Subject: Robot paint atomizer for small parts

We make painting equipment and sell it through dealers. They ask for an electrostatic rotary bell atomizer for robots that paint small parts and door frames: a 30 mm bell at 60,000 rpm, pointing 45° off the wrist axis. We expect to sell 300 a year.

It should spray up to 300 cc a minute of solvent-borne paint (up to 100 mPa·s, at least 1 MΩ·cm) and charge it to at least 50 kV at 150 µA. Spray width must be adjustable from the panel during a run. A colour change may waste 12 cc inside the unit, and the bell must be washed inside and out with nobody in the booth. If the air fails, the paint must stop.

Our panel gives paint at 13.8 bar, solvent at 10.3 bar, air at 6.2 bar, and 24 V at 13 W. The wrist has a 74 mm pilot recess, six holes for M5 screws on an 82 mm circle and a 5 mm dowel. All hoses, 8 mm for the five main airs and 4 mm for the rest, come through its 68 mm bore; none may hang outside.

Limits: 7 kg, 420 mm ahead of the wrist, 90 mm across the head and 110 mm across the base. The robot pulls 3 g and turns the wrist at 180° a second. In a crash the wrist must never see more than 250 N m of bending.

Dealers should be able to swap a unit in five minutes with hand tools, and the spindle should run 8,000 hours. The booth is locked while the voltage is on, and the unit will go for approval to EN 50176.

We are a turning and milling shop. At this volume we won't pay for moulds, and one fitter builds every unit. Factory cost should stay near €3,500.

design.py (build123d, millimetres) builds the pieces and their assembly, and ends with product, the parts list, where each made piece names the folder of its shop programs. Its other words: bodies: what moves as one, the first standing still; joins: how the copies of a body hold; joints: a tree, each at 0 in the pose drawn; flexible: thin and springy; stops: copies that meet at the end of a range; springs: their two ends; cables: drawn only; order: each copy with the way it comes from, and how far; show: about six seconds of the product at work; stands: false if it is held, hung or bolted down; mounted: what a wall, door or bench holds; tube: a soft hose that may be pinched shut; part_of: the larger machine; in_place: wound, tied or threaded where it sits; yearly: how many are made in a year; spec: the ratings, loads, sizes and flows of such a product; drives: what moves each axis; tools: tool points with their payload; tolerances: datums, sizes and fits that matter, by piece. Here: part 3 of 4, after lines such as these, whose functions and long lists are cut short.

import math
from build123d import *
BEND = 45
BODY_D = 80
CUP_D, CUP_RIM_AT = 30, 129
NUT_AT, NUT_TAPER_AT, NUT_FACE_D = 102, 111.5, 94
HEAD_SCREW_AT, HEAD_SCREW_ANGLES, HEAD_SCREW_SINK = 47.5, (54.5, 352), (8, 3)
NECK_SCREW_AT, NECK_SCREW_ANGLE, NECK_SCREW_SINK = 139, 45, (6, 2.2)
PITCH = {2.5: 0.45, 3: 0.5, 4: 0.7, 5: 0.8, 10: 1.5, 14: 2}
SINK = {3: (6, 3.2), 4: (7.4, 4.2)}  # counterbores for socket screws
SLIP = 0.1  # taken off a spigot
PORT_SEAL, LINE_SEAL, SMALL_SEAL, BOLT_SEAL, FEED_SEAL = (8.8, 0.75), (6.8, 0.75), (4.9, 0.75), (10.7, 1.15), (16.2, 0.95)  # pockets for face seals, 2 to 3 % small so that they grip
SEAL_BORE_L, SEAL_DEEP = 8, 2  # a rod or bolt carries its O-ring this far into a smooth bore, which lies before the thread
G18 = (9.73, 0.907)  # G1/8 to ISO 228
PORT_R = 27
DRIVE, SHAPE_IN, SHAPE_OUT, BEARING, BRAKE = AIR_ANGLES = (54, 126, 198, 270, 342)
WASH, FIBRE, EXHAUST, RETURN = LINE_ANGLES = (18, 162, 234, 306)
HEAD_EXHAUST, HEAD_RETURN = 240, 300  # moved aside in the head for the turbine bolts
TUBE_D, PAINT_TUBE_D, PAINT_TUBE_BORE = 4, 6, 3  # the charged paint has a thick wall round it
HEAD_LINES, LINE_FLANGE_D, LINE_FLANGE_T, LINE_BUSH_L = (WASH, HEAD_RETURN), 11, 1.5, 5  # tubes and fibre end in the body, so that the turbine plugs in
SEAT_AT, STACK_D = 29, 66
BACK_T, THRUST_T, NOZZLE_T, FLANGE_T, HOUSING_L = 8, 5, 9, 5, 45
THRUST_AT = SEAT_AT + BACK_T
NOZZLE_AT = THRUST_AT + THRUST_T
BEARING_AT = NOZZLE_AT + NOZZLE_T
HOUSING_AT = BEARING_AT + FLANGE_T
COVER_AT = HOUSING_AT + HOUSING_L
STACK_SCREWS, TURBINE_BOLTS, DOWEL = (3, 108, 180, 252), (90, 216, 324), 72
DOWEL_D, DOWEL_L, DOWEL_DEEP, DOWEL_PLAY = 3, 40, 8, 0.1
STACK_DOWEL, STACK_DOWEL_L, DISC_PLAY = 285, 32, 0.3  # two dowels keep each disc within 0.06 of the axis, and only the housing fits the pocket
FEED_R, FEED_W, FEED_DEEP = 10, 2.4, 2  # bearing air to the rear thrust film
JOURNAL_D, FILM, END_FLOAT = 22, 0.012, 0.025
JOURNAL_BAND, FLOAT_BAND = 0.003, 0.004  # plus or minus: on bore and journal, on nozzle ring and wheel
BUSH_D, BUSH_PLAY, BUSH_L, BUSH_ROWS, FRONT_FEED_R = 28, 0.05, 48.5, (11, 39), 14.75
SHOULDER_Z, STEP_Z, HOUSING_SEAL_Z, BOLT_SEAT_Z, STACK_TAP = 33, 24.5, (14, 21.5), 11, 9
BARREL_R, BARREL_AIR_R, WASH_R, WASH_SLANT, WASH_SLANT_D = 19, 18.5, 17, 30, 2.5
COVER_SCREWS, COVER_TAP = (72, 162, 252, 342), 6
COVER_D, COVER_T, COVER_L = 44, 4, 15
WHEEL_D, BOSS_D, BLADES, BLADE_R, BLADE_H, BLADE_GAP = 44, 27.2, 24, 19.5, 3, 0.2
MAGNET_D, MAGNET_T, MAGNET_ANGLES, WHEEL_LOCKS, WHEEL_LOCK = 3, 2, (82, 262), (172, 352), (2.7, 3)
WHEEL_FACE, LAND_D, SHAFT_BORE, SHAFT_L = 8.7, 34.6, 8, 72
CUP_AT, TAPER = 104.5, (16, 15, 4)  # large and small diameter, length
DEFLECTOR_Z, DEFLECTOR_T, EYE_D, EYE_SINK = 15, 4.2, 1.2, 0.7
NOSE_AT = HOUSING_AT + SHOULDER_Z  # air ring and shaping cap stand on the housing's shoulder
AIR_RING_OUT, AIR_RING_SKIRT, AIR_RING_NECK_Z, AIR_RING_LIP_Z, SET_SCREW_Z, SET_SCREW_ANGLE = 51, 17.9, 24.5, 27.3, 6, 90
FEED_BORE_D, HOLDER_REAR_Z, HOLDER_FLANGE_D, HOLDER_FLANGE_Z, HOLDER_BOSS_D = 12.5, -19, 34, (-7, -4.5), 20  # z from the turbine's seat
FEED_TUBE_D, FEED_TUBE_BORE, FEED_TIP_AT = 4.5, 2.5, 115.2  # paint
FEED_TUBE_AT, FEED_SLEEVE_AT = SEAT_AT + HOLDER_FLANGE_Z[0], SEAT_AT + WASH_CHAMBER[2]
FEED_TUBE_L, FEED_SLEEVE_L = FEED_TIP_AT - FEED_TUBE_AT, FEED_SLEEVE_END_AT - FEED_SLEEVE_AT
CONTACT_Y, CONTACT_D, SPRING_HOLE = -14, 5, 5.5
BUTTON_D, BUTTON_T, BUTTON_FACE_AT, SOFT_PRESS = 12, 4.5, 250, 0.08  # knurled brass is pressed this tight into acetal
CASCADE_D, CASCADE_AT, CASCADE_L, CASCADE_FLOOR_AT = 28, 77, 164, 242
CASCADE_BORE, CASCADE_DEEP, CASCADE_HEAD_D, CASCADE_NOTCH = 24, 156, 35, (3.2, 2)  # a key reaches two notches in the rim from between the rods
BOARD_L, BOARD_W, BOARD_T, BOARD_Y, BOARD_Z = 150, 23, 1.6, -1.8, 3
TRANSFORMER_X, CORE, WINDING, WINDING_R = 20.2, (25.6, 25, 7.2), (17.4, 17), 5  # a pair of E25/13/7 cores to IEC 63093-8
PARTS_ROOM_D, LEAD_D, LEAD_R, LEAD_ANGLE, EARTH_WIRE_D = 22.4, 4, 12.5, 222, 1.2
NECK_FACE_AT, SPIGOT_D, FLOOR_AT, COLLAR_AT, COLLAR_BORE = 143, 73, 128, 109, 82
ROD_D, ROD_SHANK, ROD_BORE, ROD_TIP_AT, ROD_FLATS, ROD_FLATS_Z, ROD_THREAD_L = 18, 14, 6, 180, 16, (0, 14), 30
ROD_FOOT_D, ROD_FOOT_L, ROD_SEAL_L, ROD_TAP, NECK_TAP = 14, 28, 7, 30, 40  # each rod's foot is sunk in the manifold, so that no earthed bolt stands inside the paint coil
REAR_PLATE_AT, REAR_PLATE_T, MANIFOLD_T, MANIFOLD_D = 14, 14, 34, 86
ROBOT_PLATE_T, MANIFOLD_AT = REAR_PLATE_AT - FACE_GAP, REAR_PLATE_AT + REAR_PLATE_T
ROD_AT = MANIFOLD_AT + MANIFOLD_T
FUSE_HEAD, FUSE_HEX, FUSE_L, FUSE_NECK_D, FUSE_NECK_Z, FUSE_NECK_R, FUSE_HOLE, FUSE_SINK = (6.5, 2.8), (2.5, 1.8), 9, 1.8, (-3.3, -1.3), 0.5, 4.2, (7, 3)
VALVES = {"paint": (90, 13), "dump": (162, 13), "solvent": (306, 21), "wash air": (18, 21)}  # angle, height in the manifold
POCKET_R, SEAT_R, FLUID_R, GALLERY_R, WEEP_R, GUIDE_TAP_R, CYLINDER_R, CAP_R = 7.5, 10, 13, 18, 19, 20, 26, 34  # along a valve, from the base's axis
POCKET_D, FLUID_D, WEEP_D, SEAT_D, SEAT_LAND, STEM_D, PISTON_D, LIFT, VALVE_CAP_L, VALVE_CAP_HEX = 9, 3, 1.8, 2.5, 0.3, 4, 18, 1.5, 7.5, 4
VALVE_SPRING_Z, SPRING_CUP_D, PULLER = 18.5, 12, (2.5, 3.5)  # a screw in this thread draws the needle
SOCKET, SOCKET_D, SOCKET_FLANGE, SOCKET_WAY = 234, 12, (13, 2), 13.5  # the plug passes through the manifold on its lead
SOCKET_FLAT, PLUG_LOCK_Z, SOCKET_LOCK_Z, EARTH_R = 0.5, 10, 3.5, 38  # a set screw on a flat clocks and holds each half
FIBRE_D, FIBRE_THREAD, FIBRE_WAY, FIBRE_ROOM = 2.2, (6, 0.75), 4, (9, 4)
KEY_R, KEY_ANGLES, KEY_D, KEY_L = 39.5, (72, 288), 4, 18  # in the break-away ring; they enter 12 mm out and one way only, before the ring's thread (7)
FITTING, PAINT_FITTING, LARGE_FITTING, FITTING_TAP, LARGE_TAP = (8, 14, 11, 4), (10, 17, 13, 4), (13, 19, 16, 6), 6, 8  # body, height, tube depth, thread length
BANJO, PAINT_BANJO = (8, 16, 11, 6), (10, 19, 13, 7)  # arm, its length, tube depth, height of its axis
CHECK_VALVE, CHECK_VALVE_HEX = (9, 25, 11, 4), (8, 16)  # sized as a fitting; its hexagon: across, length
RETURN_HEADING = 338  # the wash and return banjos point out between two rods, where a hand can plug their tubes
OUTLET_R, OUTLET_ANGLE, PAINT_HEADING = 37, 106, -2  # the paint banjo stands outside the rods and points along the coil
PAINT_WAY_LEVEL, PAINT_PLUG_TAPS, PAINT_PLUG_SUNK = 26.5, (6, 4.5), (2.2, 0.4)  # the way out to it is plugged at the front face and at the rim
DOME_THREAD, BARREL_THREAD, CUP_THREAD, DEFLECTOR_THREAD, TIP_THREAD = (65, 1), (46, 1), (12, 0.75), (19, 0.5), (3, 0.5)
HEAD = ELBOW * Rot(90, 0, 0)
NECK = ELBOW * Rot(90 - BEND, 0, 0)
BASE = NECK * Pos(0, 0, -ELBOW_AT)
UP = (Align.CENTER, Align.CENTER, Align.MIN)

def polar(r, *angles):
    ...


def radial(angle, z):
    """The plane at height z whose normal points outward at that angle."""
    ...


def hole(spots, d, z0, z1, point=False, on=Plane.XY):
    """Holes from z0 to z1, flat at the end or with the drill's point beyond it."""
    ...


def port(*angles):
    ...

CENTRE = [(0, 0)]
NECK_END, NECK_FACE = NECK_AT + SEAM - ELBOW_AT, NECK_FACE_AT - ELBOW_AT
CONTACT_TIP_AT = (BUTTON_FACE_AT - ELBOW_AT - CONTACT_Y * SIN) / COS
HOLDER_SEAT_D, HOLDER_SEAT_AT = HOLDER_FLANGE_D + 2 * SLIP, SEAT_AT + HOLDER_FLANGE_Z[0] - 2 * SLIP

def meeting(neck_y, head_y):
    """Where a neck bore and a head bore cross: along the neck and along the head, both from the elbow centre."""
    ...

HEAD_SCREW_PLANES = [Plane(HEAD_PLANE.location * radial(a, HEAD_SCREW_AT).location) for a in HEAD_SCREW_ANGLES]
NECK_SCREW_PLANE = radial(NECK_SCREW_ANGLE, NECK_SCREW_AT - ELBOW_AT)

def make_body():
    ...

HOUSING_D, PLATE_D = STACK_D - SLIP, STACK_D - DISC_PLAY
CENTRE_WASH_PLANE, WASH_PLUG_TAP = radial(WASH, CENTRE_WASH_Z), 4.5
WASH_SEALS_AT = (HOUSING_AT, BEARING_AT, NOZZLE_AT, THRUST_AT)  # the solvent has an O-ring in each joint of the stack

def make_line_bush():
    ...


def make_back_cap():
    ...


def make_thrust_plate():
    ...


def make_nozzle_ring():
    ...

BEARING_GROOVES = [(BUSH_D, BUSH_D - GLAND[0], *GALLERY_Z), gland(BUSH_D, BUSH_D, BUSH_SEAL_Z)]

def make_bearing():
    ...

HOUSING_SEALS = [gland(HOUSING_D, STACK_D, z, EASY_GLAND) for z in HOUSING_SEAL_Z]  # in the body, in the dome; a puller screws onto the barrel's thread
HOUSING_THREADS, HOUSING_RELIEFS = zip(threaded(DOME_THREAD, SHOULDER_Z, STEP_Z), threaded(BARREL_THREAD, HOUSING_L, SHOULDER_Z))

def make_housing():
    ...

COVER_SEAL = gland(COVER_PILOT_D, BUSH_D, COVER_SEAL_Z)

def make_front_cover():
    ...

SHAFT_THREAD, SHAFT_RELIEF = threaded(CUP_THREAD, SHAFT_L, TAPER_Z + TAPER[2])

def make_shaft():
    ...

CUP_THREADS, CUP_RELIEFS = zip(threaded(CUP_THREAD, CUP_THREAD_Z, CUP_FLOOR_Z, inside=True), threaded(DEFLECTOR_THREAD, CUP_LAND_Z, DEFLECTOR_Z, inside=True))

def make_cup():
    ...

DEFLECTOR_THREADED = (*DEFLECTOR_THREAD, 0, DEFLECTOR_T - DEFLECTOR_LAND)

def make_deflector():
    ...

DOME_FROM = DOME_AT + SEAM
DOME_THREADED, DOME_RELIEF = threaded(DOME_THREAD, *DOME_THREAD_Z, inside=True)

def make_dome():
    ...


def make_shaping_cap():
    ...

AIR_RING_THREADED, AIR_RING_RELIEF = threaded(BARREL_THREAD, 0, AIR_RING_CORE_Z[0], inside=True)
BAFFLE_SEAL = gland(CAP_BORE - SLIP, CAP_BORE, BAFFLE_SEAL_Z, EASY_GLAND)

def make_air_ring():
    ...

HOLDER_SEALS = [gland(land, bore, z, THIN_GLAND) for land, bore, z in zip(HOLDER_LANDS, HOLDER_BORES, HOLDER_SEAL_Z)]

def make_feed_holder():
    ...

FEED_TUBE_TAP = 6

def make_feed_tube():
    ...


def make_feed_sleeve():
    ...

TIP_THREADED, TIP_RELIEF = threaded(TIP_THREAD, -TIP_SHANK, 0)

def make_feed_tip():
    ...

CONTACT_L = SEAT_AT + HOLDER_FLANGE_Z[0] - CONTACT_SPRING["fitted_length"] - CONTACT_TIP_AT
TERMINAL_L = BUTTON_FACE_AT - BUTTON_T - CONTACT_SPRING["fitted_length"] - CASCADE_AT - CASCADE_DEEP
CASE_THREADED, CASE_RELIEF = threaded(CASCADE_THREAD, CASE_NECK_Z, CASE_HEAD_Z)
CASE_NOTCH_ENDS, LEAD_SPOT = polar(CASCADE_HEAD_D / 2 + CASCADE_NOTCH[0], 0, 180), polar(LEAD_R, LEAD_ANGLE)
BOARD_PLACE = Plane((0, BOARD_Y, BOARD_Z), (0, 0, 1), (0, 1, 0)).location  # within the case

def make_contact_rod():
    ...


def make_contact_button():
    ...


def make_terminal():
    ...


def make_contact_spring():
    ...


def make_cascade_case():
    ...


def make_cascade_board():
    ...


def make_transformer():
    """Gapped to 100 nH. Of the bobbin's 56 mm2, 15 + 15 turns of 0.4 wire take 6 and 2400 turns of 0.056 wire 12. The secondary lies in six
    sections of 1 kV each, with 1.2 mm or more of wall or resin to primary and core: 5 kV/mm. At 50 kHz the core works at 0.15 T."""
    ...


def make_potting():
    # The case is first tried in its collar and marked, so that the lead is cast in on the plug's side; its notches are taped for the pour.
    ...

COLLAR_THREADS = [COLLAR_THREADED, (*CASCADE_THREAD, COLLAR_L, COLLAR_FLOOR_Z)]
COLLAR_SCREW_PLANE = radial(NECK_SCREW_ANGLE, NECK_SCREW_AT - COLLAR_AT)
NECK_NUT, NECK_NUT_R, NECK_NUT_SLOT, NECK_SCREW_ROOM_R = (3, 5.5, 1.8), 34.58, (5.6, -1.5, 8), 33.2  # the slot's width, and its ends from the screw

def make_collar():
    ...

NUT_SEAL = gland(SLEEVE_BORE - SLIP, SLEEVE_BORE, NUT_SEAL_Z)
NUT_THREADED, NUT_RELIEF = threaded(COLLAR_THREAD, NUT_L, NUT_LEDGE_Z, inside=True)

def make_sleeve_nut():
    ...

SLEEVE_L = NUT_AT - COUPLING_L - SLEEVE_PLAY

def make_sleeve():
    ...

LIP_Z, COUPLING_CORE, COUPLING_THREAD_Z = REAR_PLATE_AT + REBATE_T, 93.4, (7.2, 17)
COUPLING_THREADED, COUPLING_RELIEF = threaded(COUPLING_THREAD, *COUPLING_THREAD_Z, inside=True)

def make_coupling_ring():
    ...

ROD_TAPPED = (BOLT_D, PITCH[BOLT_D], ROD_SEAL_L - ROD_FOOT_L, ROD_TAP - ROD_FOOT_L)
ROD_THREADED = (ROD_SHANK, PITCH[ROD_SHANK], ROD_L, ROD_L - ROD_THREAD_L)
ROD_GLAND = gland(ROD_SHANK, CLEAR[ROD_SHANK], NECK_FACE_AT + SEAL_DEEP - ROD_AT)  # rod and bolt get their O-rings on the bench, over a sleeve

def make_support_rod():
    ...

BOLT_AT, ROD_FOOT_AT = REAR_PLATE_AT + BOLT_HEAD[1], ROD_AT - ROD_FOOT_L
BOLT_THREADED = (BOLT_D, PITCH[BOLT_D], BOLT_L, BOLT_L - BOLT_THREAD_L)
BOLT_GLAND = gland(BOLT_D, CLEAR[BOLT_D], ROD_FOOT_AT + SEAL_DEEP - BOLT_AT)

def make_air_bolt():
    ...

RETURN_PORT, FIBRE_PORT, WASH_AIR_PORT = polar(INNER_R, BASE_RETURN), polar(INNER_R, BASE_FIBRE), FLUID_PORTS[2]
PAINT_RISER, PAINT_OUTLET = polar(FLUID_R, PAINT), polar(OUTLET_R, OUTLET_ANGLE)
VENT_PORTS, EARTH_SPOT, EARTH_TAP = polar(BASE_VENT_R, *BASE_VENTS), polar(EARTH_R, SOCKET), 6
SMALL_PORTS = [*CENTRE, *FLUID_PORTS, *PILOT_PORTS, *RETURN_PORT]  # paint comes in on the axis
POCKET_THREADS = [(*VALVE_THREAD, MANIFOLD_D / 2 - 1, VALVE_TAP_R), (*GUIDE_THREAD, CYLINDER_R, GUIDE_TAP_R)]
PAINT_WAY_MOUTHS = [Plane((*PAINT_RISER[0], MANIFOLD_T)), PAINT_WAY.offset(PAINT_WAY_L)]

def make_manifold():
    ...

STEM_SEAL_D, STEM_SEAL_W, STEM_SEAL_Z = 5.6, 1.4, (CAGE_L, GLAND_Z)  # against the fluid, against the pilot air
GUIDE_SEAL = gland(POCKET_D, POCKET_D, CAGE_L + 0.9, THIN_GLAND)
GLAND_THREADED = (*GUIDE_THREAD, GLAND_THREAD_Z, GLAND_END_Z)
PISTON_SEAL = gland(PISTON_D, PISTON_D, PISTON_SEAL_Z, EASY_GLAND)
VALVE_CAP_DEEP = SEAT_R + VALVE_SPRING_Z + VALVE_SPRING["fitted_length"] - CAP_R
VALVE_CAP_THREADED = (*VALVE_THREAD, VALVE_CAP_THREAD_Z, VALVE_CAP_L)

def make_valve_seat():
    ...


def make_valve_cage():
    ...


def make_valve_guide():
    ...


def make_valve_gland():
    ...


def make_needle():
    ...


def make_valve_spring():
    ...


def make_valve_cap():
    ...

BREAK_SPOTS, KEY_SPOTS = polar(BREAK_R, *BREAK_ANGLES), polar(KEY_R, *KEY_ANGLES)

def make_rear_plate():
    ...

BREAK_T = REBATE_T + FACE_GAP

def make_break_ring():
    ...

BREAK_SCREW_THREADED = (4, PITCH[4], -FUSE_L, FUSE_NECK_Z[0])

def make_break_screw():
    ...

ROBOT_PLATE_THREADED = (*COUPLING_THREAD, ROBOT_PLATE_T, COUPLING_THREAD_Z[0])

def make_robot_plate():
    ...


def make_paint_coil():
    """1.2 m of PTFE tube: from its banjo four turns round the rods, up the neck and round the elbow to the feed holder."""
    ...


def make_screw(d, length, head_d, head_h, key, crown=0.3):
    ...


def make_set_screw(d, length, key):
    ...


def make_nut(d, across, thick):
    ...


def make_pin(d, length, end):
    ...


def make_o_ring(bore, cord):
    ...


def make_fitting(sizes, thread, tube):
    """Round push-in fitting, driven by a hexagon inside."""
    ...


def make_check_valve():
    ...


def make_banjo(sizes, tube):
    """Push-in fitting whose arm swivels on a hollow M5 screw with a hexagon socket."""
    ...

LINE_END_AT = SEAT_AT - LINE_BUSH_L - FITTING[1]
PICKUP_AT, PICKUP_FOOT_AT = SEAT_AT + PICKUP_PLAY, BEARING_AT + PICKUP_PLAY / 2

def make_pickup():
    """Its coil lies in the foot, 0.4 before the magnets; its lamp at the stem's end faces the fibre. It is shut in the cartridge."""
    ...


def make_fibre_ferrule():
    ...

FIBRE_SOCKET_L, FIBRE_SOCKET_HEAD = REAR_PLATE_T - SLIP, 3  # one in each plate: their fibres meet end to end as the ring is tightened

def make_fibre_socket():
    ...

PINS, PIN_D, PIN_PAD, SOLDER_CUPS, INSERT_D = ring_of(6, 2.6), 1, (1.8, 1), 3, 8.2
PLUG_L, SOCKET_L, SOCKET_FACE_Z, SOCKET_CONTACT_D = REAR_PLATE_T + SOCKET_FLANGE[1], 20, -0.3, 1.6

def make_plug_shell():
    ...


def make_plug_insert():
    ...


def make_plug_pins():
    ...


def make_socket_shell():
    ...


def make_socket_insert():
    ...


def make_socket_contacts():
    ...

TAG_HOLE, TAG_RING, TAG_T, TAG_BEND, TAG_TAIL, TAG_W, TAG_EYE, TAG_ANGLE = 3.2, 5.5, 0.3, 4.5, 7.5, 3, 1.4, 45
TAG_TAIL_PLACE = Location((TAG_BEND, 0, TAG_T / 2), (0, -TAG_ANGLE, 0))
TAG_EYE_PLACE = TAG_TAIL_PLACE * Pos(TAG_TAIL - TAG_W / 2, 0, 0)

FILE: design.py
def make_earth_tag():
    with BuildPart() as tag:
        Cylinder(TAG_RING / 2, TAG_T, align=UP)
        Box(TAG_BEND, TAG_W, TAG_T, align=(Align.MIN, Align.CENTER, Align.MIN))
        with Locations(Location((TAG_BEND, 0, TAG_T / 2), (90, 0, 0))):
            Cylinder(TAG_T / 2, TAG_W)
        with Locations(TAG_TAIL_PLACE):
            Box(TAG_TAIL - TAG_W / 2, TAG_W, TAG_T, align=(Align.MIN, Align.CENTER, Align.CENTER))
        with Locations(TAG_EYE_PLACE):
            Cylinder(TAG_W / 2, TAG_T)
            Cylinder(TAG_EYE / 2, 3 * TAG_T, mode=Mode.SUBTRACT)
        hole(CENTRE, TAG_HOLE, 0, TAG_T)
    return tag.part


# ================================================================ assembly
FLIP = Rot(180, 0, 0)


def head(z, spot=(0, 0)):
    return HEAD * Pos(*spot, z)


def base(z, spot=(0, 0)):
    return BASE * Pos(*spot, z)


def valve(name, r):
    angle, level = VALVES[name]
    return BASE * radial(angle, MANIFOLD_AT + level).location * Pos(0, 0, r)


def middle(seal):
    return (seal[2] + seal[3]) / 2


CONNECTOR = base(REAR_PLATE_AT, *port(SOCKET)) * Rot(0, 0, SOCKET)
LOCK_PLACES = [BASE * radial(SOCKET, z).location for z in (REAR_PLATE_AT + PLUG_LOCK_Z, SOCKET_LOCK_Z)]
EARTH_PLACE = base(ROD_AT, *EARTH_SPOT) * Rot(0, 0, SOCKET + 90)
BANJOS = [(CENTRE[0], WASH), (RETURN_PORT[0], RETURN_HEADING)]  # spot and heading: cup wash, bearing return


if __name__ == "__main__":
    rod, bolt, needle, valve_spring, valve_cap = make_support_rod(), make_air_bolt(), make_needle(), make_valve_spring(), make_valve_cap()
    valve_seat, valve_guide, contact_spring, magnet = make_valve_seat(), make_valve_guide(), make_contact_spring(), make_pin(MAGNET_D, MAGNET_T, 0.15)
    valve_cage, valve_gland = make_valve_cage(), make_valve_gland()
    fitting, large_fitting, banjo = make_fitting(FITTING, 5, TUBE_D), make_fitting(LARGE_FITTING, G18[0], 8), make_banjo(BANJO, TUBE_D)
    stack_screw, turbine_bolt, break_screw = make_screw(3, 30, 5.5, 3, 2.5), make_screw(4, 50, 7, 4, 3), make_break_screw()
    cover_screw, head_screw = make_screw(3, 8, 5.7, 1.65, 2, crown=1.1), make_screw(4, 10, 7, 2.8, 2.5, crown=0.2)
    set_screw, lock_screw, key_pin, fibre_socket = make_set_screw(3, 3, 1.5), make_set_screw(4, 8, 2), make_pin(KEY_D, KEY_L, 0.4), make_fibre_socket()
    small_seal, port_seal, bolt_seal = make_o_ring(3, 1), make_o_ring(7, 1), make_o_ring(8, 1.5)
    rod_seal, bush_seal, housing_seal = make_o_ring(12, 1.5), make_o_ring(25.5, 1.5), make_o_ring(63, 1.5)
    stem_seal, piston_seal, line_seal, line_bush = make_o_ring(STEM_D, 1), make_o_ring(15, 1.5), make_o_ring(5, 1), make_line_bush()
    assembly = Compound(children=[
        NECK * make_body(),  # Body-1
        *[NECK * plane.location * Pos(0, 0, BODY_D / 2 - HEAD_SCREW_SINK[1]) * head_screw for plane in HEAD_SCREW_PLANES],  # Head screw
        NECK * NECK_SCREW_PLANE.location * Pos(0, 0, BODY_D / 2 - NECK_SCREW_SINK[1]) * make_screw(3, 4, 5.5, 2, 2, crown=0.2),  # Neck screw-1
        base(COLLAR_AT) * COLLAR_SCREW_PLANE.location * Pos(0, 0, NECK_NUT_R) * make_nut(*NECK_NUT),  # Neck nut-1
        head(SEAT_AT) * make_back_cap(),  # Back cap-1
        head(SEAT_AT) * CENTRE_WASH_PLANE.location * Pos(0, 0, PLATE_D / 2 - 0.3) * set_screw,  # Wash plug-1
        head(THRUST_AT) * make_thrust_plate(),  # Thrust plate-1
        head(NOZZLE_AT) * make_nozzle_ring(),  # Nozzle ring-1
        head(BEARING_AT) * make_bearing(),  # Air bearing-1
        head(HOUSING_AT) * make_housing(),  # Turbine housing-1
        head(COVER_AT) * make_front_cover(),  # Front cover-1
        head(NOZZLE_AT) * make_shaft(),  # Turbine shaft-1
        *[head(NOZZLE_AT + WHEEL_FACE - MAGNET_T, spot) * magnet for spot in polar(BLADE_R, *MAGNET_ANGLES)],  # Magnet
        head(CUP_AT) * make_cup(),  # Bell cup-1
        head(CUP_AT + DEFLECTOR_Z) * make_deflector(),  # Deflector-1
        head(NOSE_AT) * make_air_ring(),  # Air ring-1

        HEAD * radial(SET_SCREW_ANGLE, NOSE_AT + SET_SCREW_Z).location * Pos(0, 0, BARREL_THREAD[0] / 2 + 3) * set_screw,  # Set screw-1
        head(NOSE_AT + middle(BAFFLE_SEAL)) * make_o_ring(56, 1.5),  # Air ring O-ring-1
        head(NOSE_AT) * make_shaping_cap(),  # Shaping cap-1
        head(DOME_FROM) * make_dome(),  # Dome-1
        head(HOUSING_AT + DOWEL_DEEP - DOWEL_L, *port(DOWEL)) * make_pin(DOWEL_D, DOWEL_L, 0.3),  # Turbine dowel-1
        head(HOUSING_AT + DOWEL_DEEP - STACK_DOWEL_L, *port(STACK_DOWEL)) * make_pin(DOWEL_D, STACK_DOWEL_L, 0.3),  # Stack dowel-1
        *[head(SEAT_AT + SINK[3][1], spot) * FLIP * stack_screw for spot in port(*STACK_SCREWS)],  # Stack screw
        *[head(HOUSING_AT + BOLT_SEAT_Z, spot) * turbine_bolt for spot in port(*TURBINE_BOLTS)],  # Turbine bolt
        *[head(COVER_AT + COVER_T, spot) * cover_screw for spot in polar(BARREL_R, *COVER_SCREWS)],  # Cover screw
        *[head(SEAT_AT + PORT_SEAL[1] / 2, spot) * port_seal for spot in port(*AIR_ANGLES)],  # Turbine port O-ring
        *[head(HOUSING_AT + middle(seal)) * housing_seal for seal in HOUSING_SEALS],  # Housing O-ring
        head(BEARING_AT + middle(BEARING_GROOVES[1])) * bush_seal,  # Bearing O-ring-1
        head(COVER_AT + middle(COVER_SEAL)) * bush_seal,  # Bearing O-ring-2
        head(PICKUP_FOOT_AT) * make_pickup(),  # Speed pickup-1
        head(SEAT_AT, *port(FIBRE)) * make_fibre_ferrule(),  # Fibre ferrule-1
        *[head(SEAT_AT, spot) * line_bush for spot in port(*HEAD_LINES)],  # Line bush
        *[head(SEAT_AT - LINE_SEAL[1] / 2, spot) * line_seal for spot in port(*HEAD_LINES)],  # Line O-ring
        head(SEAT_AT) * make_feed_holder(),  # Feed holder-1
        head((HOLDER_SEAT_AT - FEED_SEAL[1] + FEED_TUBE_AT) / 2) * make_o_ring(13.5, 1.5),  # Feed O-ring-1
        head(SEAT_AT + middle(HOLDER_SEALS[0])) * make_o_ring(10, 1),  # Rear wash O-ring-1
        head(SEAT_AT + middle(HOLDER_SEALS[1])) * make_o_ring(8, 1),  # Front wash O-ring-1
        head(FEED_SLEEVE_AT) * make_feed_sleeve(),  # Feed sleeve-1
        head(FEED_TUBE_AT) * make_feed_tube(),  # Feed tube-1
        head(FEED_TIP_AT) * make_feed_tip(),  # Feed tip-1
        head(CONTACT_TIP_AT, (0, CONTACT_Y)) * make_contact_rod(),  # Contact rod-1
        head(CONTACT_TIP_AT + CONTACT_L, (0, CONTACT_Y)) * contact_spring,  # Contact spring-1
        base(CASCADE_AT + CASCADE_DEEP + TERMINAL_L) * contact_spring,  # Contact spring-2
        base(BUTTON_FACE_AT - BUTTON_T) * make_contact_button(),  # Contact button-1
        base(CASCADE_AT) * make_cascade_case(),  # Cascade case-1
        base(CASCADE_AT + CASCADE_DEEP) * make_terminal(),  # Cascade terminal-1
        base(CASCADE_AT) * BOARD_PLACE * make_cascade_board(),  # Cascade board-1
        base(CASCADE_AT) * BOARD_PLACE * Pos(TRANSFORMER_X, 0, BOARD_T) * make_transformer(),  # Transformer-1
        base(CASCADE_AT) * make_potting(),  # Potting-1
        base(COLLAR_AT) * make_collar(),  # Collar-1
        *[base(ROD_AT, spot) * rod for spot in port(*AIR_ANGLES)],  # Support rod
        *[base(ROD_AT + middle(ROD_GLAND), spot) * rod_seal for spot in port(*AIR_ANGLES)],  # Rod O-ring
        *[base(BOLT_AT + middle(BOLT_GLAND), spot) * bolt_seal for spot in port(*AIR_ANGLES)],  # Bolt O-ring
        *[base(BOLT_AT, spot) * bolt for spot in port(*AIR_ANGLES)],  # Air bolt
        base(0) * make_paint_coil(),  # Paint coil-1
        base(MANIFOLD_AT) * make_manifold(),  # Valve manifold-1
        *[base(MANIFOLD_AT) * mouth.location * Pos(0, 0, -sunk) * set_screw for mouth, sunk in zip(PAINT_WAY_MOUTHS, PAINT_PLUG_SUNK)],  # Paint plug
        EARTH_PLACE * make_earth_tag(),  # Earth tag-1
        EARTH_PLACE * Pos(0, 0, TAG_T) * make_screw(3, 5, 5.5, 3, 2.5),  # Earth screw-1
        *[valve(name, SEAT_R) * valve_seat for name in VALVES],  # Valve seat
        *[valve(name, SEAT_R) * valve_cage for name in VALVES],  # Valve cage
        *[valve(name, SEAT_R) * valve_guide for name in VALVES],  # Valve guide
        *[valve(name, SEAT_R) * valve_gland for name in VALVES],  # Valve gland
        *[valve(name, SEAT_R + middle(GUIDE_SEAL)) * port_seal for name in VALVES],  # Guide O-ring
        *[valve(name, SEAT_R) * needle for name in VALVES],  # Valve needle
        *[valve(name, SEAT_R + z + STEM_SEAL_W / 2) * stem_seal for name in VALVES for z in STEM_SEAL_Z],  # Stem O-ring
        *[valve(name, SEAT_R + middle(PISTON_SEAL)) * piston_seal for name in VALVES],  # Piston O-ring
        *[valve(name, SEAT_R + VALVE_SPRING_Z) * valve_spring for name in VALVES],  # Valve spring
        *[valve(name, CAP_R) * valve_cap for name in VALVES],  # Valve cap
        base(REAR_PLATE_AT) * make_rear_plate(),  # Rear plate-1
        *[base(LIP_Z - SLIP - KEY_L, spot) * key_pin for spot in KEY_SPOTS],  # Key pin
        CONNECTOR * make_plug_shell(),  # Plug shell-1
        CONNECTOR * make_plug_insert(),  # Plug insert-1
        CONNECTOR * make_plug_pins(),  # Plug pins-1
        CONNECTOR * make_socket_shell(),  # Socket shell-1
        CONNECTOR * make_socket_insert(),  # Socket insert-1
        CONNECTOR * make_socket_contacts(),  # Socket contacts-1
        *[place * Pos(0, 0, PORT_R + SOCKET_D / 2 - SOCKET_FLAT + 8) * lock_screw for place in LOCK_PLACES],  # Lock screw
        base(MANIFOLD_AT, *FIBRE_PORT) * fibre_socket,  # Fibre socket-1
        base(0, *FIBRE_PORT) * FLIP * fibre_socket,  # Fibre socket-2
        base(NUT_AT) * make_sleeve_nut(),  # Sleeve nut-1
        base(NUT_AT + middle(NUT_SEAL)) * make_o_ring(91.5, 1.5),  # Sleeve O-ring-1
        base(NUT_AT - SLEEVE_L) * make_sleeve(),  # Base sleeve-1
        base(0) * make_coupling_ring(),  # Coupling ring-1
        base(LIP_Z - BREAK_T) * make_break_ring(),  # Break-away ring-1
        *[base(LIP_Z - BREAK_T + FUSE_SINK[1], spot) * FLIP * break_screw for spot in BREAK_SPOTS],  # Break-away screw
        base(0) * make_robot_plate(),  # Robot plate-1
        *[base(REAR_PLATE_AT - BOLT_SEAL[1] / 2, spot) * bolt_seal for spot in port(*AIR_ANGLES)],  # Air port O-ring
        *[base(REAR_PLATE_AT - SMALL_SEAL[1] / 2, spot) * small_seal for spot in SMALL_PORTS],  # Port O-ring
        *[base(MANIFOLD_AT + SMALL_SEAL[1] / 2, spot) * small_seal for spot in SMALL_PORTS],  # Port O-ring
        head(COVER_AT + SMALL_SEAL[1] / 2, *polar(WASH_R, WASH)) * small_seal,  # Port O-ring
        *[head(z + SMALL_SEAL[1] / 2, *port(WASH)) * small_seal for z in WASH_SEALS_AT],  # Port O-ring
        *[base(0, spot) * FLIP * large_fitting for spot in port(*AIR_ANGLES)],  # Air fitting
        *[base(0, spot) * FLIP * fitting for spot in SMALL_PORTS if spot != WASH_AIR_PORT],  # Fitting
        base(0, WASH_AIR_PORT) * FLIP * make_check_valve(),  # Check valve-1
        *[head(SEAT_AT - LINE_BUSH_L, spot) * FLIP * fitting for spot in port(*HEAD_LINES)],  # Fitting
        head(SEAT_AT + HOLDER_REAR_Z) * FLIP * make_fitting(PAINT_FITTING, 5, PAINT_TUBE_D),  # Paint fitting-1
        base(ROD_AT, *PAINT_OUTLET) * Rot(0, 0, PAINT_HEADING) * make_banjo(PAINT_BANJO, PAINT_TUBE_D),  # Paint banjo-1
        *[base(ROD_AT, spot) * Rot(0, 0, heading) * banjo for spot, heading in BANJOS],  # Banjo
    ])


# ================================================================ product
def copies(name, first, last=None):
    return [f"{name}-{k}" for k in (range(1, first + 1) if last is None else range(first, last + 1))]


def point(place):
    return list(place.position)


def way(place, sign=1):
    return list(Plane(place).z_dir * sign)


def thread(male, sizes, spot=(0, 0), on=Location()):
    d, pitch, z0, z1 = sizes
    return {"male": male, "d": d, "pitch": pitch, "from": point(on * Pos(*spot, z0)), "to": point(on * Pos(*spot, z1))}


def made(folder, material, finish, *threads):
    return {"folder": folder, "material": material, "finish": finish, **({"threads": list(threads)} if threads else {})}


def bought(name, material, finish, grams, *threads):
    return {"bought": name, "material": material, "finish": finish, "grams": grams, **({"threads": list(threads)} if threads else {})}


def o_ring(size, rubber="FKM"):
    return {"bought": f"ORING {size}", "material": f"rubber {rubber}", "finish": "black rubber"}


def put(names, direction, travel):
    return {"put": [names] if isinstance(names, str) else names, "from": direction, "travel": travel}


def aside(name, first, *steps):
    return {"group": name, "steps": [{"put": [first]}, *steps]}


def s_bend(start, end, z0, z1, steps=4):
    """Points of a line that comes down the base at start and goes over to end in two equal arcs."""
    across, drop, points = Vector(*end) - Vector(*start), z0 - z1, []
    radius, swing = (drop**2 + across.length**2) / (4 * across.length), 2 * math.atan2(across.length, drop)
    for k in range(steps + 1):
        angle = 2 * swing * min(k, steps - k) / steps
        off = across.normalized() * radius * (1 - math.cos(angle)) - Vector(0, 0, radius * math.sin(angle))
        spot = Vector(*start, z0) + off if 2 * k <= steps else Vector(*end, z1) - off
        place = BASE * Plane(spot, z_dir=across.normalized() * math.sin(angle) - Vector(0, 0, math.cos(angle))).location
        points.append(["frame", point(place), way(place)])
    return points


def down_the_neck(head_angle, neck_angle):
    """A line from the back of the turbine, round the elbow and down its bore."""
    (head_spot,), (neck_spot,) = port(head_angle), port(neck_angle)
    short = LINE_BEND * math.tan(math.radians(BEND / 2))
    bend_at = min(LINE_END_AT, meeting(neck_spot[1], head_spot[1])[1] + short)
    return [
        *(["frame", point(head(z, head_spot)), REAR] for z in sorted({LINE_END_AT, bend_at}, reverse=True)),
        ["frame", list(head(bend_at - short, head_spot).position + Vector(DOWN) * short), DOWN],
        *(["frame", point(base(z, neck_spot)), DOWN] for z in (NECK_FACE_AT, FLOOR_AT)),
    ]


def into_banjo(neck_angle, spot, heading):
    """A tube from its bore in the collar, down between two rods and round into its banjo."""
    (dx, dy), level = polar(1, heading)[0], ROD_AT + BANJO[3]
    above = (spot[0] + dx * (BANJO[1] + LINE_BEND), spot[1] + dy * (BANJO[1] + LINE_BEND))
    turn = [base(level + LINE_BEND, spot) * Rot(0, 0, heading) * Pos(BANJO[1], 0, 0) * Rot(0, angle, 0) * Pos(LINE_BEND, 0, 0) for angle in (45, 90)]
    return [*s_bend(*port(neck_angle), above, COLLAR_AT, level + LINE_BEND), *(["frame", point(place), way(place, -1)] for place in turn)]


def flow(medium, bar, port_spot, out, bore, through=None):
    """From a fitting on the robot plate, through a valve or none."""
    states = {"open": {f"{through} valve": LIFT}, "shut": {f"{through} valve": 0}} if through else {}
    return {"of": medium, "bar": bar, "in": point(base(-2, port_spot)), "out": point(out), "bore": bore, **states}


FRONT, REAR, RISE, DOWN = way(HEAD), way(HEAD, -1), way(BASE), way(BASE, -1)
POM, STAINLESS, ALUMINIUM, BRONZE, BRASS = "acetal (POM)", "stainless steel 303", "aluminium 6061-T6", "phosphor bronze", "brass C360"
WHITE, STEEL = "#eef0fa plastic", "stainless steel"
SOCKET_NAME, PLUG_NAME = (f"blind-mate circular {half}, 6 butting pogo contacts, flat face, 250 V, 3 A" for half in ("socket", "plug"))
LINE_BEND, PLUG_CUPS_AT, EARTH_WIRE_SPOT = 3 * TUBE_D, REAR_PLATE_AT + PLUG_L + SOLDER_CUPS, polar(PORT_R + 2.8, SOCKET)
NUMBERED = list(enumerate(VALVES, 1))
BORE_SPOT, JOURNAL_SPOT = [JOURNAL_D / 2, 0, BUSH_L / 2], [JOURNAL_D / 2 - FILM, 0, NOZZLE_T + BUSH_L / 2]
RIM_R, DOWEL_SPOT = PLATE_D / 2 - 1, [*polar(PORT_R + (DOWEL_D + DOWEL_PLAY) / 2, DOWEL)[0], FLANGE_T / 2]
PAINT_BAR, SOLVENT_BAR, BEARING_BAR, BRAKE_BAR, PILOT_BAR, SHAPING_BAR, DRIVE_BAR = 13.8, 10.3, 6.2, 5, 4.8, 4, 2
PILOT_FORCE = round(PILOT_BAR / 10 * math.pi / 4 * (PISTON_D**2 - STEM_D**2))

product = {
    "name": "Robot-mounted electrostatic rotary bell atomizer",
    "yearly": 300,
    "pieces": {
        "Body": made("body", POM, WHITE, *(thread(False, (ROD_SHANK, PITCH[ROD_SHANK], NECK_FACE + SEAL_BORE_L, NECK_FACE + NECK_TAP), spot) for spot in port(*AIR_ANGLES))),
        "Back cap": made("back_cap", ALUMINIUM, "aluminium"),
        "Thrust plate": made("thrust_plate", BRONZE, "bronze"),
        "Nozzle ring": made("nozzle_ring", STAINLESS, STEEL),
        "Air bearing": made("air_bearing", BRONZE, "bronze"),
        "Turbine housing": made("turbine_housing", STAINLESS, STEEL, *(thread(True, t) for t in HOUSING_THREADS)),
        "Front cover": made("front_cover", ALUMINIUM, "aluminium"),
        "Turbine shaft": made("turbine_shaft", "stainless steel 420", STEEL, thread(True, SHAFT_THREAD)),
        "Bell cup": made("bell_cup", "titanium grade 2", "chrome", *(thread(False, t) for t in CUP_THREADS)),
        "Deflector": made("deflector", POM, "#2a2a2e plastic", thread(True, DEFLECTOR_THREADED)),
        "Air ring": made("air_ring", ALUMINIUM, "#3c4250 anodised aluminium", thread(False, AIR_RING_THREADED)),
        "Shaping cap": made("shaping_cap", STAINLESS, "chrome"),
        "Dome": made("dome", STAINLESS, "chrome", thread(False, DOME_THREADED)),
        "Line bush": made("line_bush", STAINLESS, STEEL),
        "Feed holder": made("feed_holder", "stainless steel 316", STEEL),
        "Feed sleeve": made("feed_sleeve", "stainless steel 316", STEEL),
        "Feed tube": made("feed_tube", "stainless steel 316", STEEL, thread(False, (*TIP_THREAD, FEED_TUBE_L, FEED_TUBE_L - FEED_TUBE_TAP))),
        "Feed tip": made("feed_tip", STAINLESS, STEEL, thread(True, TIP_THREADED)),
        "Contact rod": made("contact_rod", BRASS, "brass"),
        "Contact button": made("contact_button", BRASS, "brass"),
        "Contact spring": made("contact_spring", "stainless steel 304", STEEL),
        "Cascade case": made("cascade_case", POM, "#d9d2b8 plastic", thread(True, CASE_THREADED)),
        "Cascade terminal": made("cascade_terminal", BRASS, "brass"),
        "Cascade board": made("cascade_board", "FR4", "green"),
        "Collar": made("collar", POM, WHITE, thread(True, COLLAR_THREADS[0]), thread(False, COLLAR_THREADS[1])),
        "Support rod": made("support_rod", POM, "#d9d2b8 plastic", thread(True, ROD_THREADED), thread(False, ROD_TAPPED)),
        "Air bolt": made("air_bolt", STAINLESS, STEEL, thread(True, BOLT_THREADED)),
        "Valve manifold": made("valve_manifold", STAINLESS, STEEL, *(thread(False, sizes, on=radial(*v).location) for v in VALVES.values() for sizes in POCKET_THREADS)),
        "Valve seat": made("valve_seat", POM, WHITE),
        "Valve cage": made("valve_cage", STAINLESS, STEEL),
        "Valve guide": made("valve_guide", STAINLESS, STEEL),
        "Valve gland": made("valve_gland", STAINLESS, STEEL, thread(True, GLAND_THREADED)),
        "Valve needle": made("valve_needle", STAINLESS, STEEL),
        "Valve spring": made("valve_spring", "stainless steel 304", STEEL),
        "Valve cap": made("valve_cap", STAINLESS, STEEL, thread(True, VALVE_CAP_THREADED)),
        "Rear plate": made("rear_plate", STAINLESS, STEEL),
        "Sleeve nut": made("sleeve_nut", POM, WHITE, thread(False, NUT_THREADED)),
        "Base sleeve": made("base_sleeve", POM, WHITE),
        "Coupling ring": made("coupling_ring", "steel C45", "blackened steel", thread(False, COUPLING_THREADED)),
        "Break-away ring": made("break_away_ring", STAINLESS, STEEL),
        "Break-away screw": made("break_away_screw", BRASS, "brass", thread(True, BREAK_SCREW_THREADED)),
        "Robot plate": made("robot_plate", ALUMINIUM, "aluminium", thread(True, ROBOT_PLATE_THREADED)),
        "Paint coil": {**bought("PTFE tube 6 x 3, 50 bar", "PTFE", "#f2efe4 plastic", 55), "flexible": True, "tube": PAINT_TUBE_D},
        "Potting": bought("epoxy potting resin, 25 kV/mm", "epoxy", "clear", 70),
        "Transformer": bought("ferrite transformer E25/13/7, six-section bobbin, 15+15 to 2400 turns, 50 kHz, 6 kV", "ferrite", "black plastic", 24),
        "Speed pickup": bought("magnetic speed pickup with fibre-optic transmitter, self-powered, angled", "pa66", "black plastic", 2),
        "Fibre ferrule": bought("flanged ferrule for 2.2 mm fibre", "pa66", "black plastic", 0.8),
        "Fibre socket": bought("fibre-optic butt coupling for 2.2 mm fibre, M6 x 0.75", "brass", "nickel", 4, thread(True, (*FIBRE_THREAD, 0, -FIBRE_SOCKET_L))),
        "Plug shell": bought(PLUG_NAME, "brass, nickel plated", "nickel", 9),
        "Plug insert": bought(PLUG_NAME, "pa66", "black plastic", 0.9),
        "Plug pins": bought(PLUG_NAME, "brass, gold plated", "gold", 0.9),
        "Socket shell": bought(SOCKET_NAME, "brass, nickel plated", "nickel", 9),
        "Socket insert": bought(SOCKET_NAME, "pa66", "black plastic", 0.9),
        "Socket contacts": bought(SOCKET_NAME, "brass, gold plated", "gold", 2),
        "Earth tag": bought("solder tag M3, tail bent up 45 deg", "brass, tinned", "tinned", 0.105),
        "Paint fitting": bought("push-in fitting M5, 6 mm tube, round with inner hexagon, stainless, 16 bar", "stainless steel 316", STEEL, 6, thread(True, (5, PITCH[5], 0, -PAINT_FITTING[3]))),
        "Paint banjo": bought("push-in banjo fitting M5, 6 mm tube, inner hexagon, stainless, 16 bar", "stainless steel 316", STEEL, 14, thread(True, (5, PITCH[5], 0, -FITTING[3]))),
        "Banjo": bought("push-in banjo fitting M5, 4 mm tube, inner hexagon, stainless, 16 bar", "stainless steel 316", STEEL, 8, thread(True, (5, PITCH[5], 0, -FITTING[3]))),
        "Fitting": bought("push-in fitting M5, 4 mm tube, round with inner hexagon, stainless, 16 bar", "stainless steel 316", STEEL, 4, thread(True, (5, PITCH[5], 0, -FITTING[3]))),
        "Check valve": bought("push-in non-return fitting M5, 4 mm tube, free toward the thread, stainless and FFKM, 16 bar", "stainless steel 316", STEEL, 8, thread(True, (5, PITCH[5], 0, -CHECK_VALVE[3]))),
        "Air fitting": bought("push-in fitting G1/8, 8 mm tube, round with inner hexagon, 10 bar", "brass", "nickel", 12, thread(True, (*G18, 0, -LARGE_FITTING[3]))),
        "Head screw": bought("low-head socket screw DIN 7984 M4x10, brass", "brass", "#c98f62 metal", 1.7, thread(True, (4, PITCH[4], 0, -10))),
        "Neck screw": bought("low-head socket screw DIN 7984 M3x4, brass", "brass", "#c98f62 metal", 0.6, thread(True, (3, PITCH[3], 0, -4))),
        "Neck nut": bought("thin hexagon nut DIN 439 M3, 1.8 thick", "stainless steel 304", STEEL, 0.3, thread(False, (3, PITCH[3], 0, NECK_NUT[2]))),
        "Stack screw": {"bought": "ISO4762 M3x30", "material": "stainless steel 304"},
        "Turbine bolt": {"bought": "ISO4762 M4x50", "material": "stainless steel 304"},
        "Cover screw": {"bought": "ISO7380 M3x8", "material": "stainless steel 304"},
        "Earth screw": {"bought": "ISO4762 M3x5", "material": "stainless steel 304"},
        "Lock screw": {"bought": "ISO4026 M4x8", "material": "stainless steel 304"},
        "Wash plug": {"bought": "ISO4026 M3x3", "material": "stainless steel 304"},
        "Paint plug": {"bought": "ISO4026 M3x3", "material": "stainless steel 304"},
        "Set screw": {"bought": "ISO4026 M3x3", "material": "brass"},  # soft, since it bears on the housing's thread
        "Turbine dowel": {"bought": "ISO2338 3x40", "material": "stainless steel 304"},
        "Stack dowel": {"bought": "ISO2338 3x32", "material": "stainless steel 304"},
        "Key pin": {"bought": "ISO2338 4x18", "material": "stainless steel 304"},
        "Magnet": {"bought": "MAGNET 3x2"},
        "Port O-ring": o_ring("3x1", "FFKM"), "Line O-ring": o_ring("5x1", "FFKM"), "Stem O-ring": o_ring("4x1", "FFKM"),  # proof against paint solvents
        "Guide O-ring": o_ring("7x1", "FFKM"), "Rear wash O-ring": o_ring("10x1", "FFKM"), "Front wash O-ring": o_ring("8x1", "FFKM"),
        "Turbine port O-ring": o_ring("7x1"), "Air port O-ring": o_ring("8x1.5"), "Feed O-ring": o_ring("13.5x1.5"),  # all go in with a silicone-free grease
        "Rod O-ring": o_ring("12x1.5"), "Bolt O-ring": o_ring("8x1.5"), "Bearing O-ring": o_ring("25.5x1.5"), "Housing O-ring": o_ring("63x1.5"),
        "Air ring O-ring": o_ring("56x1.5"), "Sleeve O-ring": o_ring("91.5x1.5"), "Piston O-ring": o_ring("15x1.5"),
    },
    "bodies": {
        "frame": ["Robot plate-1", "Body-1"],
        "spindle": ["Turbine shaft-1", "Bell cup-1", "Deflector-1", *copies("Magnet", 2)],
        **{f"{name} needle": [f"Valve needle-{k}", f"Piston O-ring-{k}"] for k, name in NUMBERED},
    },
    "joins": [
        ["Turbine dowel-1", "Turbine housing-1", "press"], ["Stack dowel-1", "Turbine housing-1", "press"], *([pin, "Break-away ring-1", "press"] for pin in copies("Key pin", 2)),
        ["Feed tube-1", "Feed holder-1", "braze"], ["Feed sleeve-1", "Feed holder-1", "braze"],  # in a jig that holds both free ends within 0.15 of the holder's axis
        ["Contact button-1", "Body-1", "press"], ["Cascade terminal-1", "Cascade board-1", "solder"], ["Transformer-1", "Cascade board-1", "solder"],
        ["Plug insert-1", "Plug shell-1", "press"], ["Plug pins-1", "Plug insert-1", "press"],
        ["Socket insert-1", "Socket shell-1", "press"], ["Socket contacts-1", "Socket insert-1", "press"],
        ["Cascade board-1", "Potting-1", "glue"],  # the board is cast into the resin
        *([magnet, "Turbine shaft-1", "glue"] for magnet in copies("Magnet", 2)),
        ["Paint coil-1", "Paint banjo-1", "press"], ["Paint coil-1", "Paint fitting-1", "press"],  # pushed in and held by a claw ring, which lets go under the collar
        # Steel screws in metal take a medium threadlocker; fittings, valve glands, the wash and paint plugs and the feed tip a sealant. Cup and deflector tighten as the spindle runs up.
        # The valve glands are tightened to 1.5 N m, the air bolts to 1.2 N m, and the break-away screws to 0.3 N m with a weak threadlocker.
    ],
    "joints": [
        {"name": "spindle", "type": "hinge", "on": "frame", "moves": "spindle", "at": point(head(BEARING_AT + BUSH_L / 2)), "axis": FRONT},
        *({"name": f"{name} valve", "type": "slide", "on": "frame", "moves": f"{name} needle", "at": point(valve(name, CYLINDER_R)), "axis": way(valve(name, 0)), "range": [0, LIFT]} for name in VALVES),
    ],
    "stops": [
        *({"joint": f"{name} valve", "at": 0, "between": [f"Valve needle-{k}", f"Valve seat-{k}"]} for k, name in NUMBERED),
        *({"joint": f"{name} valve", "at": LIFT, "between": [f"Valve needle-{k}", f"Valve cap-{k}"]} for k, name in NUMBERED),
    ],
    "springs": [
        {"copy": f"Valve spring-{k}", "from": [f"{name} needle", point(valve(name, SEAT_R + VALVE_SPRING_Z))], "to": ["frame", point(valve(name, CAP_R + VALVE_CAP_DEEP))]}
        for k, name in NUMBERED
    ],
    # Turbine: two nozzles of 3.8 mm2 pass 270 l/min at 2 bar; on a 20 mm radius that is 0.05 N m stalled and 0.03 at 60,000 rpm.
    # Its brake is a reverse air jet, which stops the spindle but doesn't hold it
    "drives": [
        {"joint": "spindle", "by": ["Nozzle ring-1", "Turbine shaft-1"], "rated": 0.03, "peak": 0.05, "speed": 360000, "brake": True},
        *({"joint": f"{name} valve", "by": ["Valve manifold-1", f"Valve needle-{k}"], "rated": PILOT_FORCE, "peak": PILOT_FORCE, "speed": 50} for k, name in NUMBERED),
    ],
    "tools": [{"on": "Bell cup-1", "at": point(head(CUP_RIM_AT)), "payload_kg": 0}],  # it carries only a film of paint

    # Supplies, all from the remote panel through the robot's wrist:
    #   24 V 0.55 A, fused at 1 A: socket -> plug -> five-core lead -> cascade board (choke and centre tap, two drive ends, current sense, return).
    #   The panel's two transistors switch the drive ends in step with the tank, which rings to 75 V; 30 to 2400 turns make that 6 kV.
    #   The tank is the primary's 90 uH with 47 nF, and the 64 nF as which 10 pF of secondary and ladder reflect: 50 kHz.
    #   Earth: the sixth pin -> earth wire -> tag on the manifold, which is bolted to the rear plate.
    #   60 kV open, 55 kV at the 185 uA at which the panel trips (150 for the spray, 35 lost through the paint): cascade board -> terminal -> spring -> button -> rod -> spring -> feed holder -> back cap, turbine and cup;
    #   it returns through the earthed work. The panel holds it off from the start of a wash until the wash air has blown the wash tube dry.
    #   It allows the voltage only while the booth's exhaust runs and the extinguisher is ready, and cuts it when the current climbs as the work comes near.
    #   Drive air 2 bar, brake air 5 bar, bearing air 6.2 bar, two shaping airs: air bolts -> rods -> bores in the body -> turbine.
    #   Pilot air 4.8 bar: one port for each valve. Speed: pickup -> ferrule -> fibre -> the two fibre sockets. Bearing pressure: return tube -> the panel's 5.5 bar switch.
    #   Solvent 10.3 bar and wash air 6.2 bar share a gallery: one valve shuts before the other opens, and the check valve keeps solvent out of the air hose.
    #   The panel's stop button cuts the cascade's 24 V, the pilots and the drive air; bearing air and speed monitor stay on. The brake valve shuts by its spring. The monitor
    #   opens it once, and only while the pickup reads over 5,000 rpm and falling: lost pulses, a rising speed or 1 s for each 18,000 rpm that it began at shut it,
    #   so that the bell can't reverse. It then coasts, and the booth stays locked for three minutes.
    "cables": [
        {"d": TUBE_D, "finish": "#f2efe4 plastic", "through": [*down_the_neck(WASH, WASH), *into_banjo(WASH, *BANJOS[0])]},  # cup wash
        {"d": TUBE_D, "finish": "blue plastic", "through": [*down_the_neck(HEAD_RETURN, RETURN), *into_banjo(RETURN, *BANJOS[1])]},  # bearing return
        {"d": FIBRE_D, "finish": "orange plastic", "through": [
            *down_the_neck(FIBRE, FIBRE), *s_bend(*port(FIBRE), *FIBRE_PORT, CASCADE_AT + 13, ROD_AT),
            ["frame", point(base(MANIFOLD_AT + FIBRE_SOCKET_HEAD, *FIBRE_PORT)), DOWN]]},  # speed fibre
        {"d": LEAD_D, "finish": "black rubber", "through": [
            ["frame", point(base(CASCADE_AT + BOARD_Z + 2, *LEAD_SPOT)), DOWN], *s_bend(*LEAD_SPOT, *port(SOCKET), CASCADE_AT, ROD_AT - 8),
            ["frame", point(base(PLUG_CUPS_AT, *port(SOCKET))), DOWN]]},  # low-voltage lead
        {"d": EARTH_WIRE_D, "finish": "green plastic", "through": [
            *(["frame", point(base(z, *EARTH_WIRE_SPOT)), RISE] for z in (PLUG_CUPS_AT, ROD_AT)),
            ["frame", point(EARTH_PLACE * TAG_EYE_PLACE), way(EARTH_PLACE * TAG_EYE_PLACE, -1)]]},  # earth wire
    ],
    "order": [
        aside("feed tube", "Feed holder-1", put("Feed tube-1", FRONT, 25), put("Feed sleeve-1", FRONT, 90)),
        {"put": ["Body-1"]},
        put("Contact button-1", DOWN, 130),
        aside("collar", "Collar-1", put("Neck nut-1", way(BASE * COLLAR_SCREW_PLANE.location), 15)),
        put("@collar", DOWN, 30),
        put("Neck screw-1", way(NECK * NECK_SCREW_PLANE.location), 12),
        aside("board", "Cascade board-1", put("Transformer-1", way(BASE * BOARD_PLACE), 10), put("Cascade terminal-1", RISE, 10)),
        aside("cascade", "Cascade case-1", put("@board", DOWN, 165), {"put": ["Potting-1"], "in_place": "poured"}, put("Contact spring-2", RISE, 15)),
        put("@cascade", DOWN, 150),
        *(aside(f"rod {k}", f"Support rod-{k}", put(f"Rod O-ring-{k}", RISE, 40)) for k in range(1, 6)),
        *(put(f"@rod {k}", DOWN, 75) for k in range(1, 6)),
        put("Contact rod-1", FRONT, 100),
        put("Contact spring-1", FRONT, 70),
        put("Feed O-ring-1", FRONT, 60),
        aside("feed", "@feed tube", put("Feed tip-1", FRONT, 12), put("Rear wash O-ring-1", FRONT, 95), put("Front wash O-ring-1", FRONT, 90), put("Paint fitting-1", REAR, 10)),
        put("@feed", FRONT, 90),  # with the paint tube already pushed home and tugged; its free end goes ahead, down the neck
        *(aside(f"line {k}", f"Line bush-{k}", put(f"Fitting-{8 + k}", REAR, 10), put(f"Line O-ring-{k}", FRONT, 5)) for k in (1, 2)),
        *(put(line, FRONT, 70) for line in ("@line 1", "@line 2", "Fibre ferrule-1")),
        aside("bearing", "Air bearing-1", put("Bearing O-ring-1", FRONT, 10)),
        aside("rotor", "Turbine shaft-1", put(copies("Magnet", 2), FRONT, 10)),
        aside("cover", "Front cover-1", put("Bearing O-ring-2", FRONT, 10), put("Port O-ring-19", REAR, 5)),
        aside("back cap", "Back cap-1", put("Wash plug-1", way(HEAD * CENTRE_WASH_PLANE.location), 8)),
        aside("turbine", "Turbine housing-1", put(copies("Housing O-ring", 2), FRONT, 40), put(["Turbine dowel-1", "Stack dowel-1"], REAR, 15), put("Port O-ring-20", REAR, 5),
              put("@bearing", REAR, 60), put("Port O-ring-21", REAR, 5), put("Speed pickup-1", REAR, 35), put("@rotor", REAR, 80), put("Nozzle ring-1", REAR, 35), put("Port O-ring-22", REAR, 5),
              put("Thrust plate-1", REAR, 25), put("Port O-ring-23", REAR, 5), put("@back cap", REAR, 20), put(copies("Stack screw", 4), REAR, 40),
              put(copies("Turbine port O-ring", 5), REAR, 20), put("@cover", FRONT, 25), put(copies("Cover screw", 4), FRONT, 20)),
        put("@turbine", FRONT, 115),
        put(copies("Turbine bolt", 3), FRONT, 80),
        *(put(f"Head screw-{k}", way(NECK * plane.location), 15) for k, plane in enumerate(HEAD_SCREW_PLANES, 1)),
        *(aside(f"{name} guide", f"Valve guide-{k}", put([f"Guide O-ring-{k}", f"Stem O-ring-{2 * k - 1}"], way(valve(name, 0), -1), 5)) for k, name in NUMBERED),
        *(aside(f"{name} gland", f"Valve gland-{k}", put(f"Stem O-ring-{2 * k}", way(valve(name, 0), -1), 5)) for k, name in NUMBERED),
        *(aside(f"{name} needle", f"Valve needle-{k}", put(f"Piston O-ring-{k}", way(valve(name, 0)), 8)) for k, name in NUMBERED),
        aside("manifold", "Valve manifold-1", *(put(f"Paint plug-{k}", way(BASE * mouth.location), 10) for k, mouth in enumerate(PAINT_WAY_MOUTHS, 1)),
              *(put(piece, way(valve(name, 0)), 40) for k, name in NUMBERED
                for piece in (f"Valve seat-{k}", f"Valve cage-{k}", f"@{name} guide", f"@{name} gland", f"@{name} needle", f"Valve spring-{k}", f"Valve cap-{k}")),
              put(["Paint banjo-1", *copies("Banjo", 2)], RISE, 10), put("Earth tag-1", RISE, 5), put("Earth screw-1", RISE, 10), put(copies("Port O-ring", 10, 18), DOWN, 5)),
        put("@manifold", DOWN, 40),
        {"put": ["Paint coil-1"], "in_place": "wound"},  # warm, round the rods, and into its banjo
        aside("rear plate", "Rear plate-1", put("Fibre socket-1", RISE, 20),
              put(["Plug shell-1", "Plug insert-1", "Plug pins-1"], RISE, 25), put("Lock screw-1", way(LOCK_PLACES[0]), 15)),
        put("@rear plate", DOWN, 20),
        *(aside(f"bolt {k}", f"Air bolt-{k}", put(f"Bolt O-ring-{k}", RISE, 30)) for k in range(1, 6)),
        *(put(f"@bolt {k}", DOWN, 55) for k in range(1, 6)),
        aside("sleeve nut", "Sleeve nut-1", put("Sleeve O-ring-1", DOWN, 10)),
        put("@sleeve nut", DOWN, 125),
        put("Base sleeve-1", DOWN, 105),
        put("Coupling ring-1", DOWN, 35),
        aside("break-away ring", "Break-away ring-1", put(copies("Key pin", 2), DOWN, 15)),
        put("@break-away ring", DOWN, 30),
        put(copies("Break-away screw", 5), DOWN, 35),
        aside("air ring", "Air ring-1", put("Air ring O-ring-1", FRONT, 25)),
        put("@air ring", FRONT, 40),
        put("Set screw-1", way(HEAD * radial(SET_SCREW_ANGLE, 0).location), 10),
        put("Shaping cap-1", FRONT, 40),
        put("Dome-1", FRONT, 55),
        aside("cup", "Bell cup-1", put("Deflector-1", FRONT, 15)),
        put("@cup", FRONT, 25),
        aside("robot plate", "Robot plate-1", put("Fibre socket-2", DOWN, 20), put(["Socket shell-1", "Socket insert-1", "Socket contacts-1"], RISE, 25), put("Lock screw-2", way(LOCK_PLACES[1]), 20),
              put("Check valve-1", DOWN, 12), put([*copies("Air fitting", 5), *copies("Fitting", 8)], DOWN, 12), put([*copies("Air port O-ring", 5), *copies("Port O-ring", 9)], RISE, 5)),
        put("@robot plate", DOWN, 25),
    ],
    "show": [
        {"move": {"spindle": 360}, "seconds": 0.8},
        {"move": {"spindle": 900, "paint valve": LIFT}, "seconds": 0.6, "steady": True},
        {"move": {"spindle": 1980}, "seconds": 1.2, "steady": True},
        {"move": {"spindle": 2520, "paint valve": 0, "dump valve": LIFT}, "seconds": 0.6, "steady": True},
        {"move": {"spindle": 3240, "dump valve": 0, "paint valve": LIFT}, "seconds": 0.8, "steady": True},
        {"move": {"spindle": 3960, "paint valve": 0, "solvent valve": LIFT}, "seconds": 0.8, "steady": True},
        {"move": {"spindle": 4230, "solvent valve": 0}, "seconds": 0.3, "steady": True},
        {"move": {"spindle": 4500, "wash air valve": LIFT}, "seconds": 0.3, "steady": True},
        {"move": {"spindle": 4680, "wash air valve": 0}, "seconds": 0.8},
    ],
    # The air bearings: a film of 9 to 15 microns on the journal, and 17 to 33 of end float.
    "tolerances": {
        "Air bearing": {"datums": [[RIM_R, 0, FLANGE_T], BORE_SPOT, DOWEL_SPOT], "features": [{"at": BORE_SPOT, "size": [-JOURNAL_BAND, JOURNAL_BAND]}]},
        "Turbine shaft": {"datums": [[FRONT_FEED_R, 0, NOZZLE_T - END_FLOAT / 2], JOURNAL_SPOT], "features": [
            {"at": JOURNAL_SPOT, "size": [-JOURNAL_BAND, JOURNAL_BAND]}, {"at": [FEED_R, 0, END_FLOAT / 2], "place": FLOAT_BAND}]},
        "Nozzle ring": {"features": [{"at": [RIM_R, 0, 0], "place": FLOAT_BAND}]},
    },
    "stands": False,
    "mounted": ["Robot plate-1"],
    "part_of": "painting robot",
